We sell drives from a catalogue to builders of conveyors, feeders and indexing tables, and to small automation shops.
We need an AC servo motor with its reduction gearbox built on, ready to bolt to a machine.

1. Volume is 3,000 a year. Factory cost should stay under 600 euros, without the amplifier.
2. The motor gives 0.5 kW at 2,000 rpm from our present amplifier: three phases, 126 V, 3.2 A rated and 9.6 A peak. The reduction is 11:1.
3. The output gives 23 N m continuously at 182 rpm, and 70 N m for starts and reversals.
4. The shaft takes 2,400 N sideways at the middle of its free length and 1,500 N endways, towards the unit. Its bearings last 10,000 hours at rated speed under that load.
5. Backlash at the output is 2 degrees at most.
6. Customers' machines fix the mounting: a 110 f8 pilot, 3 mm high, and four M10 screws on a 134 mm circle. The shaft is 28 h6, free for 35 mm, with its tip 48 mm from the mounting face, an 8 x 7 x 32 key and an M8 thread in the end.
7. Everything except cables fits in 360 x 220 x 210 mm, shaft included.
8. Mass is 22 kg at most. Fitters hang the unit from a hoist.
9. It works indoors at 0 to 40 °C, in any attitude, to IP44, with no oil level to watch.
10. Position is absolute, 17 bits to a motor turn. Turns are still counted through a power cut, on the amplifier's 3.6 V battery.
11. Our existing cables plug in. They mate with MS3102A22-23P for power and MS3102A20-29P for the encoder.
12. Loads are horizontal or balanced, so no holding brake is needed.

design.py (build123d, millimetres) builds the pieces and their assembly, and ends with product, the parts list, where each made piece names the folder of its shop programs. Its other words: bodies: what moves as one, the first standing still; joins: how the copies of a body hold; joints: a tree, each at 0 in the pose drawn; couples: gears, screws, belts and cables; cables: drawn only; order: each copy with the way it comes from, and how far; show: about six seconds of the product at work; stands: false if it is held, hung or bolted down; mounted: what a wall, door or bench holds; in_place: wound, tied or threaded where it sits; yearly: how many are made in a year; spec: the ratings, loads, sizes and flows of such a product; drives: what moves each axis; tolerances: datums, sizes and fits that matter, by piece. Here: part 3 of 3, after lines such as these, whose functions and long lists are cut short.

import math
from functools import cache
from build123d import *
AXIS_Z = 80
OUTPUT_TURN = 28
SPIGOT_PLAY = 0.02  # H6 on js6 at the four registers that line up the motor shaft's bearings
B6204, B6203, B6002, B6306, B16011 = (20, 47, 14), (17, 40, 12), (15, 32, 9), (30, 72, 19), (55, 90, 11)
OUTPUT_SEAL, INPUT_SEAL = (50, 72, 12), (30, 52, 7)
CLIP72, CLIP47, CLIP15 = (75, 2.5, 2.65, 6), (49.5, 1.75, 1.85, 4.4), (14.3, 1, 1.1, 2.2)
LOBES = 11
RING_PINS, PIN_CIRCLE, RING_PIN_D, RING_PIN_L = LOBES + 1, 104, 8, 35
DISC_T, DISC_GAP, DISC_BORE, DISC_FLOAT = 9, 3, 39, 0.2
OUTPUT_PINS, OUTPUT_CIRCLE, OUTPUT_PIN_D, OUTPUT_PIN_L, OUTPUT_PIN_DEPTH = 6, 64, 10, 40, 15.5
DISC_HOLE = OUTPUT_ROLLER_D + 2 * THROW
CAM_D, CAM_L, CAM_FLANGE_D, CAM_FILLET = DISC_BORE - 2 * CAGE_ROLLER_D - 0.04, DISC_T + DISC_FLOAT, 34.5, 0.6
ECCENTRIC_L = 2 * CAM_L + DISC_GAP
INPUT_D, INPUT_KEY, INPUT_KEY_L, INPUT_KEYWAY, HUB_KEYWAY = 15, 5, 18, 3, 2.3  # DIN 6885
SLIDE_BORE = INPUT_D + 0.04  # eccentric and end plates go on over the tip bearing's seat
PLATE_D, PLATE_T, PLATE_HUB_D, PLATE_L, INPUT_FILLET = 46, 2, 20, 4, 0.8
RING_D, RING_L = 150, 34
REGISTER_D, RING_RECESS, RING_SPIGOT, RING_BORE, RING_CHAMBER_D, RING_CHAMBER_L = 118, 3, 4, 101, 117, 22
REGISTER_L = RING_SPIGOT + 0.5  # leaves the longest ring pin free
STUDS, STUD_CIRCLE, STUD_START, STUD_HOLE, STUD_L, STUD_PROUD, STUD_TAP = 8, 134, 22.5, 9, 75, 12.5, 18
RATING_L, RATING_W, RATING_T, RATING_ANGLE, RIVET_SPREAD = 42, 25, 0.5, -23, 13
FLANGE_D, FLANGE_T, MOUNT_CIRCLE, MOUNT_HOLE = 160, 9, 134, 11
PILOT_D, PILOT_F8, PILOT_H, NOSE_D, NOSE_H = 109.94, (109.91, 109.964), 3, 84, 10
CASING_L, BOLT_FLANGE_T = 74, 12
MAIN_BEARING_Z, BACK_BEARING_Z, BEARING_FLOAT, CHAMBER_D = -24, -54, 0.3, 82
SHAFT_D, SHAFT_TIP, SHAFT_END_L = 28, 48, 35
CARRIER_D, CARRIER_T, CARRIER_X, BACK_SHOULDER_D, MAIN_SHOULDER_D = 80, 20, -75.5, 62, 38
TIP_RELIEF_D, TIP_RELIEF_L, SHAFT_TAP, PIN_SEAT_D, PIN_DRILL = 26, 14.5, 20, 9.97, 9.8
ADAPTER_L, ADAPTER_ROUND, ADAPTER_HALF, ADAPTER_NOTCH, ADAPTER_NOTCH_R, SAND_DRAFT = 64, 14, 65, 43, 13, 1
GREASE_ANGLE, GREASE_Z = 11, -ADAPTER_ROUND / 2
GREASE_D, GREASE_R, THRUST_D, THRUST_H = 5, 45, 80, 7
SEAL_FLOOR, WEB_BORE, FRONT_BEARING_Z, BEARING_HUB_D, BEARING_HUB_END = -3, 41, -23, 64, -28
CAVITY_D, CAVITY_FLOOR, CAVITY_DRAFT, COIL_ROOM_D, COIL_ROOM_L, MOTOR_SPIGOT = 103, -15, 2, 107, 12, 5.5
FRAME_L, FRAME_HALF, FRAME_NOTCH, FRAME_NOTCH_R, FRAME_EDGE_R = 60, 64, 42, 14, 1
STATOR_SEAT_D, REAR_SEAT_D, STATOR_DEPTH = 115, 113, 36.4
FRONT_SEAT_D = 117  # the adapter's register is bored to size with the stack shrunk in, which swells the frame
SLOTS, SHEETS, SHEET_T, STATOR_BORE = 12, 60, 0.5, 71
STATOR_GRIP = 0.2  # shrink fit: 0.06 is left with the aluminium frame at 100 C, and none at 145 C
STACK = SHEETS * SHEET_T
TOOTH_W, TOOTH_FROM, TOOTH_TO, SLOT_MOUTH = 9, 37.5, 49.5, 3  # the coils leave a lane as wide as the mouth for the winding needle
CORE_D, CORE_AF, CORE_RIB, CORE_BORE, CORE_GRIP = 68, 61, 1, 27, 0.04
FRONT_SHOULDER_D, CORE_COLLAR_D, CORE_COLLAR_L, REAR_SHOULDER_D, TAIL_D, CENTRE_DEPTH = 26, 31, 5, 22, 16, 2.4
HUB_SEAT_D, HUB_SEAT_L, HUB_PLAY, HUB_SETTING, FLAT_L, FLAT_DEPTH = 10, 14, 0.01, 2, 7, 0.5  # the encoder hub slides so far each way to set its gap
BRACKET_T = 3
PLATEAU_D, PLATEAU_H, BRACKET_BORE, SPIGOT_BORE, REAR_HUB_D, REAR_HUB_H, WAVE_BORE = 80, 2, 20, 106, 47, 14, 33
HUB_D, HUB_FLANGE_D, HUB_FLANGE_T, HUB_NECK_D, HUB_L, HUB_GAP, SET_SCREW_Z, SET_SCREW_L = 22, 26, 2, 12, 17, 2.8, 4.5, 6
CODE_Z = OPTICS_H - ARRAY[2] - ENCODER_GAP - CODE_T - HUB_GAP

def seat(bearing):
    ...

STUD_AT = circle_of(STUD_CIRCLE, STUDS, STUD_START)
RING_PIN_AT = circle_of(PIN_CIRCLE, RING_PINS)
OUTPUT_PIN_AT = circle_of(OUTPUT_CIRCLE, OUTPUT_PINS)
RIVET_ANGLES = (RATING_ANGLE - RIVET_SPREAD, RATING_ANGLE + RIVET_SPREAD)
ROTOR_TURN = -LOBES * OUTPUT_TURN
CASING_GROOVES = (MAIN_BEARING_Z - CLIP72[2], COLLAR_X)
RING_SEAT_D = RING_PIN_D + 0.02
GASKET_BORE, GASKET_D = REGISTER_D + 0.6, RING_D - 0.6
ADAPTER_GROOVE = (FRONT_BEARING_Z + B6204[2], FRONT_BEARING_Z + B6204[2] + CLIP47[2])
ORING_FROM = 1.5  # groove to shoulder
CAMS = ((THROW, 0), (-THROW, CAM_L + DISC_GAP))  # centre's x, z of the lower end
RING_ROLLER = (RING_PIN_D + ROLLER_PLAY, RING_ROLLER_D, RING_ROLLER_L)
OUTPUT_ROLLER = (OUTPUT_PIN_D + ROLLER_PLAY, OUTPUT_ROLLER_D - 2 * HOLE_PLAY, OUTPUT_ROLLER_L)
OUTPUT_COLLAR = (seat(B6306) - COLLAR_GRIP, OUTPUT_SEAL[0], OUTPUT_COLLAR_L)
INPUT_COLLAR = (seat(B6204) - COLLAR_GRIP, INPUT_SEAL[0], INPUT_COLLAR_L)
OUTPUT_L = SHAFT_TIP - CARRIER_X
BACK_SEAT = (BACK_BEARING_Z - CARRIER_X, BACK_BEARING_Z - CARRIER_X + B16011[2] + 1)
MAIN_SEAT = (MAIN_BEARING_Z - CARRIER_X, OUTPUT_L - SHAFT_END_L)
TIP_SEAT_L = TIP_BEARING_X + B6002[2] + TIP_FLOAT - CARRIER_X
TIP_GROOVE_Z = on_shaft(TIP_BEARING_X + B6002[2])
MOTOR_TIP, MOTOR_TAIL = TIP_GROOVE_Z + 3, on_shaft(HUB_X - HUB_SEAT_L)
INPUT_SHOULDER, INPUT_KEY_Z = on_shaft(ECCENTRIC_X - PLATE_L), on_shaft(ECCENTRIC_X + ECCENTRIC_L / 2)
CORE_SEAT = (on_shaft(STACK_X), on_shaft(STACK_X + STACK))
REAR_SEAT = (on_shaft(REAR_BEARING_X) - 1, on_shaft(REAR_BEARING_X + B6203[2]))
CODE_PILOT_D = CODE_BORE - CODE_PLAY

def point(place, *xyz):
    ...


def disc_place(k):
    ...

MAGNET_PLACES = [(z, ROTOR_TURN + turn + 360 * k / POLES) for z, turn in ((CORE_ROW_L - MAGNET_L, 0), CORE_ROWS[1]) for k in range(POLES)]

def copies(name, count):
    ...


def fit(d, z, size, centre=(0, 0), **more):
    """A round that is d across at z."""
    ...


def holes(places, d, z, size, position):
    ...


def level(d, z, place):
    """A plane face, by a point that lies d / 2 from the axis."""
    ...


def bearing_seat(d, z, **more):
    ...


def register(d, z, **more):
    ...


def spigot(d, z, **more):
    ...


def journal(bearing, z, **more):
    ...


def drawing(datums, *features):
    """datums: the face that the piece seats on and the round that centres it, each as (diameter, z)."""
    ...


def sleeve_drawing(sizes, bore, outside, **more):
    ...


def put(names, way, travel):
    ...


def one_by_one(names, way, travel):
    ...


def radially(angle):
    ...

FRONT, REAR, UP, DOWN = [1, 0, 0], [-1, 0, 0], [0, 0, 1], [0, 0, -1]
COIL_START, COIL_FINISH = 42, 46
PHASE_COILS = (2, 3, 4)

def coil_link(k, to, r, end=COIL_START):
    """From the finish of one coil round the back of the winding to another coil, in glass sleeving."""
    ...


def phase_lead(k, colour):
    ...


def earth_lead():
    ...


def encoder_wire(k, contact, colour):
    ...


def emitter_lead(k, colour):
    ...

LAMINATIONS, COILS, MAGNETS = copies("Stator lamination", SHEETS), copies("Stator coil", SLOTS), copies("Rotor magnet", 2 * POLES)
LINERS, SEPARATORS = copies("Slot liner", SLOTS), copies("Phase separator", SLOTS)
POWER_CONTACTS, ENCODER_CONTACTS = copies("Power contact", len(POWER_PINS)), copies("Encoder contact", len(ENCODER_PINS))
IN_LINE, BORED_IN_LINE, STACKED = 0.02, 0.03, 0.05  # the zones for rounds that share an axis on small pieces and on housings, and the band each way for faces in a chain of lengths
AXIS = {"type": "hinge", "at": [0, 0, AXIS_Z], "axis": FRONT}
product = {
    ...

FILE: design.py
    "joins": [
        *[[pin, "Output shaft-1", "press"] for pin in copies("Output pin", OUTPUT_PINS)],
        *[[name, "Output shaft-1", "press"] for name in ("Output key-1", "Output collar-1", "Output bearing inner-1", "Carrier bearing inner-1")],
        *[[name, "Motor shaft-1", "press"] for name in ("Rotor core-1", "Front bearing inner-1", "Rear bearing inner-1", "Tip bearing inner-1", "Input collar-1", "Input key-1")],
        ["Tip circlip-1", "Motor shaft-1", "snap"], ["Adapter circlip-1", "Adapter-1", "snap"], *[[clip, "Output casing-1", "snap"] for clip in copies("Casing circlip", 2)],
        ["Output seal-1", "Output casing-1", "press"], ["Input seal-1", "Adapter-1", "press"],
        *[[magnet, "Rotor core-1", "glue"] for magnet in MAGNETS], ["Rotor band-1", MAGNETS[0], "glue"],
        # The sheets are bonded by their baked coat; the frame is shrunk on hot, not pressed
        *[[a, b, "glue"] for a, b in zip(LAMINATIONS, LAMINATIONS[1:])], *[[sheet, "Motor frame-1", "press"] for sheet in LAMINATIONS],
        # The winding and its varnish hold both insulators, the slot liners, the separators and the links between the coils
        *[[liner, LAMINATIONS[SHEETS // 2], "glue"] for liner in LINERS], *[[separator, liner, "glue"] for separator, liner in zip(SEPARATORS, LINERS)],
        ["Stator insulator-1", LAMINATIONS[0], "glue"], ["Stator insulator-2", LAMINATIONS[-1], "glue"], *[[coil, "Stator insulator-1", "tie"] for coil in COILS],
        ["Encoder code disc-1", "Encoder hub-1", "glue"], ["Turn counter magnet-1", "Encoder hub-1", "glue"], ["Encoder LED-1", "Optics carrier-1", "glue"],
        ["Photodiode array-1", "Encoder board-1", "solder"], ["Board socket-1", "Encoder board-1", "solder"], ["Board plug-1", "Board socket-1", "press"],
        *[[name, "Power insert-1", "press"] for name in ("Power receptacle-1", *POWER_CONTACTS)], *[[name, "Encoder insert-1", "press"] for name in ("Encoder receptacle-1", *ENCODER_CONTACTS)],
        *[[rivet, "Ring housing-1", "press"] for rivet in copies("Drive rivet", 2)], ["Motor label-1", "Motor frame-1", "glue"],
        ["Stator pin-1", "Motor frame-1", "press"], ["Lead grommet-1", "Motor frame-1", "snap"],
    ],
    "joints": [
        {"name": "output", "on": "housing", "moves": "output", **AXIS},
        {"name": "rotor", "on": "housing", "moves": "rotor", **AXIS},
        *[{"name": name, "type": "hinge", "on": "rotor", "moves": name, "at": point(disc_place(k), 0, 0, DISC_T / 2), "axis": FRONT} for k, name in enumerate(("first disc", "second disc"))],
    ],
    # The ratio comes from eleven lobes rolling in twelve ring rollers; the output rollers pass on each disc's spin
    "couples": [
        {"follows": "rotor", "drive": "output", "ratio": -LOBES, "between": ["Cycloid disc-1", "Output roller-1"]},
        # A disc turns with the output, which is 12 turns on its cam
        *[{"follows": name, "drive": "output", "ratio": RING_PINS, "between": [disc, "Output roller-3"]} for name, disc in zip(("first disc", "second disc"), copies("Cycloid disc", 2))],
    ],
    # 2.39 N m rated and 7.16 at peak, times 11, at 89% efficiency; 2000 rpm / 11
    "drives": [{"joint": "output", "by": ["Stator coil-1", "Rotor core-1"], "rated": 23, "peak": 70, "speed": 1091, "brake": False}],
    # Power rail: the servo amplifier, three phases, 126 V, 3.2 A rated and 9.6 A at peak -> power receptacle -> U, V, W leads (0.75 mm2) -> four coils in series a phase -> star point.
    # Earth: the power receptacle's centre contact -> ring terminal and its own screw on a spot face of the frame -> four more spot faces -> the box's milled feet
    # -> its milled top pads and four toothed washers -> the receptacle's shell. Spot faces and pads are masked from the paint.
    # Signal rails: 5 V 0.15 A from the amplifier, and 3.6 V 20 uA from its battery -> encoder receptacle -> eight wires -> keyed plug on the encoder board;
    # the board feeds the LED (two leads), its interpolator and the turn counter; the amplifier clocks it on one RS-422 pair, and it answers on the other.
    # Fuses, overload trip and dynamic braking are in the amplifier, and the emergency stop opens its contactor. There is no holding brake and no fan.
    # Wires end on solder cups, coils and pads with their joints left out
    "cables": [
        *[phase_lead(k, colour) for k, colour in enumerate(("red", "white", "black"))],
        earth_lead(),
        *[coil_link(first + 3 * k, first + 3 * k + 3, 41 + 3 * phase) for phase, first in enumerate(PHASE_COILS) for k in range(3)],
        coil_link(11, 12, 46, COIL_FINISH), coil_link(13, 12, 46, COIL_FINISH),
        *[encoder_wire(k, contact, colour) for k, (contact, colour) in enumerate(zip((8, 7, 6, 14, 13, 5, 4, 3), ("red", "black", "orange", "blue", "white", "yellow", "brown", "green")))],
        *[emitter_lead(k, colour) for k, colour in enumerate(("black", "red"))],
    ],
    "order": [
        {"put": ["Adapter-1"]},
        put(["Front bearing inner-1", "Front bearing outer-1"], FRONT, 40),
        put("Adapter circlip-1", FRONT, 25),
        put("Front O-ring-1", REAR, 15),
        # The rotor is magnetised in one shot once it is bonded and banded
        {"group": "rotor", "steps": [
            {"put": ["Motor shaft-1"]},
            put("Rotor core-1", REAR, 80),
            *[put(name, radially(angle), 15) for name, (_, angle) in zip(MAGNETS, MAGNET_PLACES)],
            {"put": ["Rotor band-1"], "in_place": "wound"},
            put(["Rear bearing inner-1", "Rear bearing outer-1"], REAR, 45)]},
        # A sleeve backs the bearing's inner ring for the rotor, and the shaft's bare tail is backed for collar and tip bearing, so no press loads the balls
        put("@rotor", REAR, 130),
        put("Input collar-1", FRONT, 65),
        put("Input seal-1", FRONT, 60),
        {"group": "stator", "steps": [
            {"put": LAMINATIONS[:1]},
            *one_by_one(LAMINATIONS[1:], FRONT, 5),
            put("Stator insulator-1", REAR, 20),
            put("Stator insulator-2", FRONT, 20),
            put(LINERS, FRONT, 50),
            {"put": COILS, "in_place": "wound"},
            put(SEPARATORS, FRONT, 50),
            put("Motor frame-1", REAR, 70),  # heated to 180 C, which opens it by 0.43
            put("Stator pin-1", UP, 14),  # then the cold frame goes back to the lathe for its front register
            put("Lead grommet-1", UP, 14)]},
        # The frame slides on two guide rods in the tie screws' holes, and a centre holds the shaft's tail, so the magnets stay clear of the teeth
        put("@stator", REAR, 95),
        {"group": "bracket", "steps": [{"put": ["Rear bracket-1"]}, put("Rear O-ring-1", FRONT, 15), put("Wave washer-1", FRONT, 20)]},
        put("@bracket", REAR, 45),
        put(copies("Tie screw, thread lock", 4), REAR, 85),
        put(copies("Stud", STUDS), FRONT, 25),
        put("Ring gasket-1", FRONT, 65),
        {"group": "ring", "steps": [
            {"put": ["Ring housing-1"]},
            *[{"put": [name], "path": [[0, -0.4 * x, -0.4 * y], [45, 0, 0]]} for name, (x, y) in zip(copies("Ring roller", RING_PINS), RING_PIN_AT)],
            put(copies("Ring pin", RING_PINS), FRONT, 40)]},
        put("@ring", FRONT, 65),
        put("End plate-1", FRONT, 60),
        {"put": ["Input key-1"], "path": [[6 * v for v in radially(ROTOR_TURN + 90)], [55, 0, 0]]},
        put("Cycloid disc-1", FRONT, 55),
        put("Eccentric bearing-1", FRONT, 55),
        put("Eccentric-1", FRONT, 55),
        put("Eccentric bearing-2", FRONT, 45),
        put("Spacer ring-1", FRONT, 45),
        put("Cycloid disc-2", FRONT, 45),
        put("End plate-2", FRONT, 35),
        put(["Tip bearing inner-1", "Tip bearing outer-1"], FRONT, 30),
        put("Tip circlip-1", FRONT, 20),
        put(copies("Output roller", OUTPUT_PINS), FRONT, 55),
        put("Ring gasket-2", FRONT, 30),
        {"group": "output shaft", "steps": [
            {"put": ["Output shaft-1"]},
            put(copies("Output pin", OUTPUT_PINS), REAR, 20),
            put(["Carrier bearing inner-1", "Carrier bearing outer-1"], FRONT, 110)]},
        {"group": "casing", "steps": [
            {"put": ["Output casing-1"]},
            put("Casing circlip-1", FRONT, 45),
            put("@output shaft", REAR, 130),
            put(["Output bearing inner-1", "Output bearing outer-1"], FRONT, 80),
            put("Casing circlip-2", FRONT, 60),
            put("Output collar-1", FRONT, 60),
            put("Output seal-1", FRONT, 60)]},
        put("@casing", FRONT, 60),
        *[{"put": [name], "path": [[16, 0, 0], [0, 0.5 * x, 0.5 * y]]} for piece in ("Spring lock washer", "Nut") for name, (x, y) in zip(copies(piece, STUDS), STUD_AT)],
        {"group": "optics", "steps": [{"put": ["Optics carrier-1"]}, put("Encoder LED-1", REAR, 20)]},
        put("@optics", REAR, 25),
        {"group": "code wheel", "steps": [{"put": ["Encoder hub-1"]}, put("Encoder code disc-1", REAR, 12), put("Turn counter magnet-1", REAR, 8)]},
        # A gauge across the carrier's rim sets the disc's depth, whatever the shaft's length; then the set screw is tightened through the window
        put("@code wheel", REAR, 25),
        put("Hub screw, thread lock-1", radially(ROTOR_TURN + 180), 30),
        {"group": "board", "steps": [{"put": ["Encoder board-1"]}, put("Photodiode array-1", FRONT, 8), put("Board socket-1", REAR, 10)]},
        put("@board", REAR, 15),
        put(copies("Board screw, thread lock", 3), REAR, 32),
        # On the test stand, direct current pulls the rotor to a pole, and that angle and the tracks' trim are stored on the board
        put("Board plug-1", REAR, 12),
        put("Cover gasket-1", REAR, 35),
        {"group": "encoder receptacle", "steps": [{"put": ["Encoder receptacle-1"]}, put("Encoder insert-1", DOWN, 18), put(ENCODER_CONTACTS, DOWN, 30), put("Encoder gasket-1", DOWN, 15)]},
        {"group": "cover", "steps": [{"put": ["Encoder cover-1"]}, put("@encoder receptacle", UP, 20), put(copies("Receptacle screw, thread lock", 4), UP, 25)]},
        put("@cover", REAR, 45),
        put(copies("Cover screw, thread lock", 4), REAR, 45),
        put("Earth washer-1", UP, 10),
        put("Earth lug-1", UP, 10),
        put("Earth screw-1", UP, 12),
        put("Box gasket-1", UP, 10),
        put("Connector box-1", UP, 20),
        put("Power gasket-1", UP, 10),
        {"group": "power receptacle", "steps": [{"put": ["Power receptacle-1"]}, put("Power insert-1", DOWN, 18), put(POWER_CONTACTS, DOWN, 30)]},
        put("@power receptacle", UP, 20),
        put(copies("Box screw, thread lock", 4), UP, 55),
        put("Grease plug-1", radially(0), 15),
        put("Grease plug-2", radially(GREASE_ANGLE), 15),
        put("Eye bolt-1", radially(0), 22),
        put("Rating plate-1", radially(RATING_ANGLE), 10),
        *[put(name, radially(angle), 10) for name, angle in zip(copies("Drive rivet", 2), RIVET_ANGLES)],
        put("Motor label-1", radially(0), 10),
        put("Output key-1", radially(OUTPUT_TURN + 90), 12),
    ],
    "show": [{"move": {"output": 360}, "seconds": 3}, {"move": {"output": 180}, "seconds": 1.5}, {"move": {"output": 0}, "seconds": 1.5}],
    "tolerances": {
        "Output casing": drawing([(GASKET_D - 5, -CASING_L), (REGISTER_D, REGISTER_L / 2 - CASING_L)], register(REGISTER_D, REGISTER_L / 2 - CASING_L),
                                 bearing_seat(B6306[1], MAIN_BEARING_Z + 5, position=BORED_IN_LINE), bearing_seat(B16011[1], BACK_BEARING_Z + 5, position=BORED_IN_LINE),
                                 fit(PILOT_D, 1, [round(PILOT_F8[0] - PILOT_D, 3), round(PILOT_F8[1] - PILOT_D, 3)], position=0.05), level(MOUNT_CIRCLE, 0, 0.1),
                                 level(CLIP72[0] - 1, CASING_GROOVES[0], STACKED), level(CLIP72[0] - 1, CASING_GROOVES[1] + CLIP72[2], STACKED)),
        "Ring housing": drawing([(GASKET_D - 5, 0), (REGISTER_D, RING_RECESS / 2)], register(REGISTER_D, RING_RECESS / 2), spigot(REGISTER_D, RING_L + RING_SPIGOT / 2, position=BORED_IN_LINE),
                                level(GASKET_D - 5, RING_L, STACKED), *holes(RING_PIN_AT, RING_SEAT_D, RING_L, "H7", 0.03)),

        "Adapter": drawing([(GASKET_D - 5, 0), (REGISTER_D - SPIGOT_PLAY, RING_RECESS / 2)], spigot(REGISTER_D, RING_RECESS / 2), bearing_seat(B6204[1], FRONT_BEARING_Z + 5, position=BORED_IN_LINE),
                           spigot(FRONT_SEAT_D, -ADAPTER_L - ORING_FROM / 2, position=BORED_IN_LINE), fit(INPUT_SEAL[1], 0, "H8"),
                           level(WEB_BORE + 3, FRONT_BEARING_Z, STACKED), level(CLIP47[0] - 1, ADAPTER_GROOVE[1], STACKED), level(THRUST_D - 10, THRUST_H, STACKED), level(FRONT_SEAT_D + 4, -ADAPTER_L, STACKED)),
        "Motor frame": drawing([(FRONT_SEAT_D + 4, 0), (FRONT_SEAT_D, -MOTOR_SPIGOT / 2)], register(FRONT_SEAT_D, -MOTOR_SPIGOT / 2), register(STATOR_SEAT_D, 5 - STATOR_DEPTH, position=BORED_IN_LINE),
                               register(REAR_SEAT_D, MOTOR_SPIGOT / 2 - FRAME_L, position=BORED_IN_LINE), level(STATOR_SEAT_D + 6, -FRAME_L, STACKED)),
        "Stator lamination": drawing([(TOOTH_TO + STATOR_SEAT_D / 2, 0), (STATOR_SEAT_D + STATOR_GRIP, SHEET_T / 2)], fit(STATOR_SEAT_D + STATOR_GRIP, SHEET_T / 2, "js8")),
        "Rear bracket": drawing([(REAR_SEAT_D + 6, 0), (REAR_SEAT_D - SPIGOT_PLAY, ORING_FROM / 2)], spigot(REAR_SEAT_D, ORING_FROM / 2), bearing_seat(B6203[1], REAR_HUB_H / 2, position=BORED_IN_LINE),
                                fit(BRACKET_BORE, -BRACKET_T, "H7", position=BORED_IN_LINE), level(WAVE_BORE + 3, 0, STACKED)),
        "Motor shaft": drawing([(FRONT_SHOULDER_D - 3, 0), (seat(B6204), B6204[2] / 2)], journal(B6204, B6204[2] / 2), journal(B6203, REAR_SEAT[1] - 5, position=IN_LINE / 2),
                               journal(B6002, TIP_GROOVE_Z - 5, position=IN_LINE / 2), fit(CORE_BORE + CORE_GRIP, CORE_SEAT[0] + 5, "js6"), fit(HUB_SEAT_D - HUB_PLAY, MOTOR_TAIL + 3, "js5", position=IN_LINE / 2),
                               level(B6204[0] - 2, INPUT_SHOULDER, STACKED), level(REAR_SHOULDER_D - 2, REAR_SEAT[1], STACKED), level(INPUT_D - 0.4, TIP_GROOVE_Z + CLIP15[2], STACKED)),
        "Rotor core": drawing([(CORE_BORE + 10, 0), (CORE_BORE, STACK / 2)], fit(CORE_BORE, STACK / 2, "H6")),
        "Encoder hub": drawing([(HUB_FLANGE_D - 4, CODE_Z), (HUB_SEAT_D, HUB_L - 5)], fit(HUB_SEAT_D, HUB_L - 5, "H6"), fit(CODE_PILOT_D, CODE_Z + 1, "h6", position=IN_LINE / 2)),
        "Eccentric": drawing([(PLATE_HUB_D, 0), (SLIDE_BORE, CAM_L)], fit(SLIDE_BORE, CAM_L, "js6"), level(PLATE_HUB_D, ECCENTRIC_L, 0.02),
                             *[fit(CAM_D, z + CAM_L / 2, "h5", (x, 0), position=IN_LINE, ra=0.2) for x, z in CAMS]),
        "End plate": drawing([(PLATE_D - 10, 0), (SLIDE_BORE, PLATE_T)], fit(SLIDE_BORE, PLATE_T, "H7"), level(PLATE_HUB_D - 2, PLATE_L, 0.02)),
        "Cycloid disc": drawing([(DISC_BORE + 3, 0), (DISC_BORE, DISC_T / 2)], fit(DISC_BORE, DISC_T / 2, "H6", ra=0.2), level(DISC_BORE + 3, DISC_T, 0.02), *holes(OUTPUT_PIN_AT, DISC_HOLE, DISC_T / 2, "H7", 0.03)),
        "Ring roller": sleeve_drawing(RING_ROLLER, "H6", "h6", ra=0.4),
        "Output roller": sleeve_drawing(OUTPUT_ROLLER, "H6", "h6", ra=0.4),
        "Output collar": sleeve_drawing(OUTPUT_COLLAR, "H6", "h9", ra=0.4),
        "Input collar": sleeve_drawing(INPUT_COLLAR, "H6", "h9", ra=0.4),
        "Output shaft": drawing([(MAIN_SHOULDER_D - 3, MAIN_SEAT[0]), (seat(B6306), MAIN_SEAT[0] + 5)], journal(B6306, MAIN_SEAT[0] + 5), journal(B16011, BACK_SEAT[0] + 5, position=IN_LINE / 2),
                                fit(SHAFT_D, OUTPUT_L - 10, "h6", position=IN_LINE, ra=0.8), bearing_seat(B6002[1], TIP_SEAT_L / 2, position=IN_LINE),
                                level(B6002[1] + 10, 0, 0.1), level(TIP_RELIEF_D + 3, TIP_SEAT_L, 0.1), *holes(OUTPUT_PIN_AT, PIN_SEAT_D, OUTPUT_PIN_DEPTH / 2, "H7", 0.03)),
    },
    "stands": False,
    "mounted": ["Output casing-1"],
    "spec": {
        "size": [325, 196, 189], "grams": 19000, "volts": 126, "watts": 500, "ip": 44, "rpm": 2000,
        "mates": [["Output casing-1", f"PCD {MOUNT_CIRCLE}"], ["Output shaft-1", "M8"]],
        "loads": [{"on": "Output shaft-1", "newtons": 2400, "way": DOWN, "at": [SHAFT_TIP - SHAFT_END_L / 2, 0, AXIS_Z]}, {"on": "Output shaft-1", "newtons": 1500, "way": REAR, "at": [SHAFT_TIP, 0, AXIS_Z]},
                  {"joint": "output", "newton_metres": 70}],
    },
}
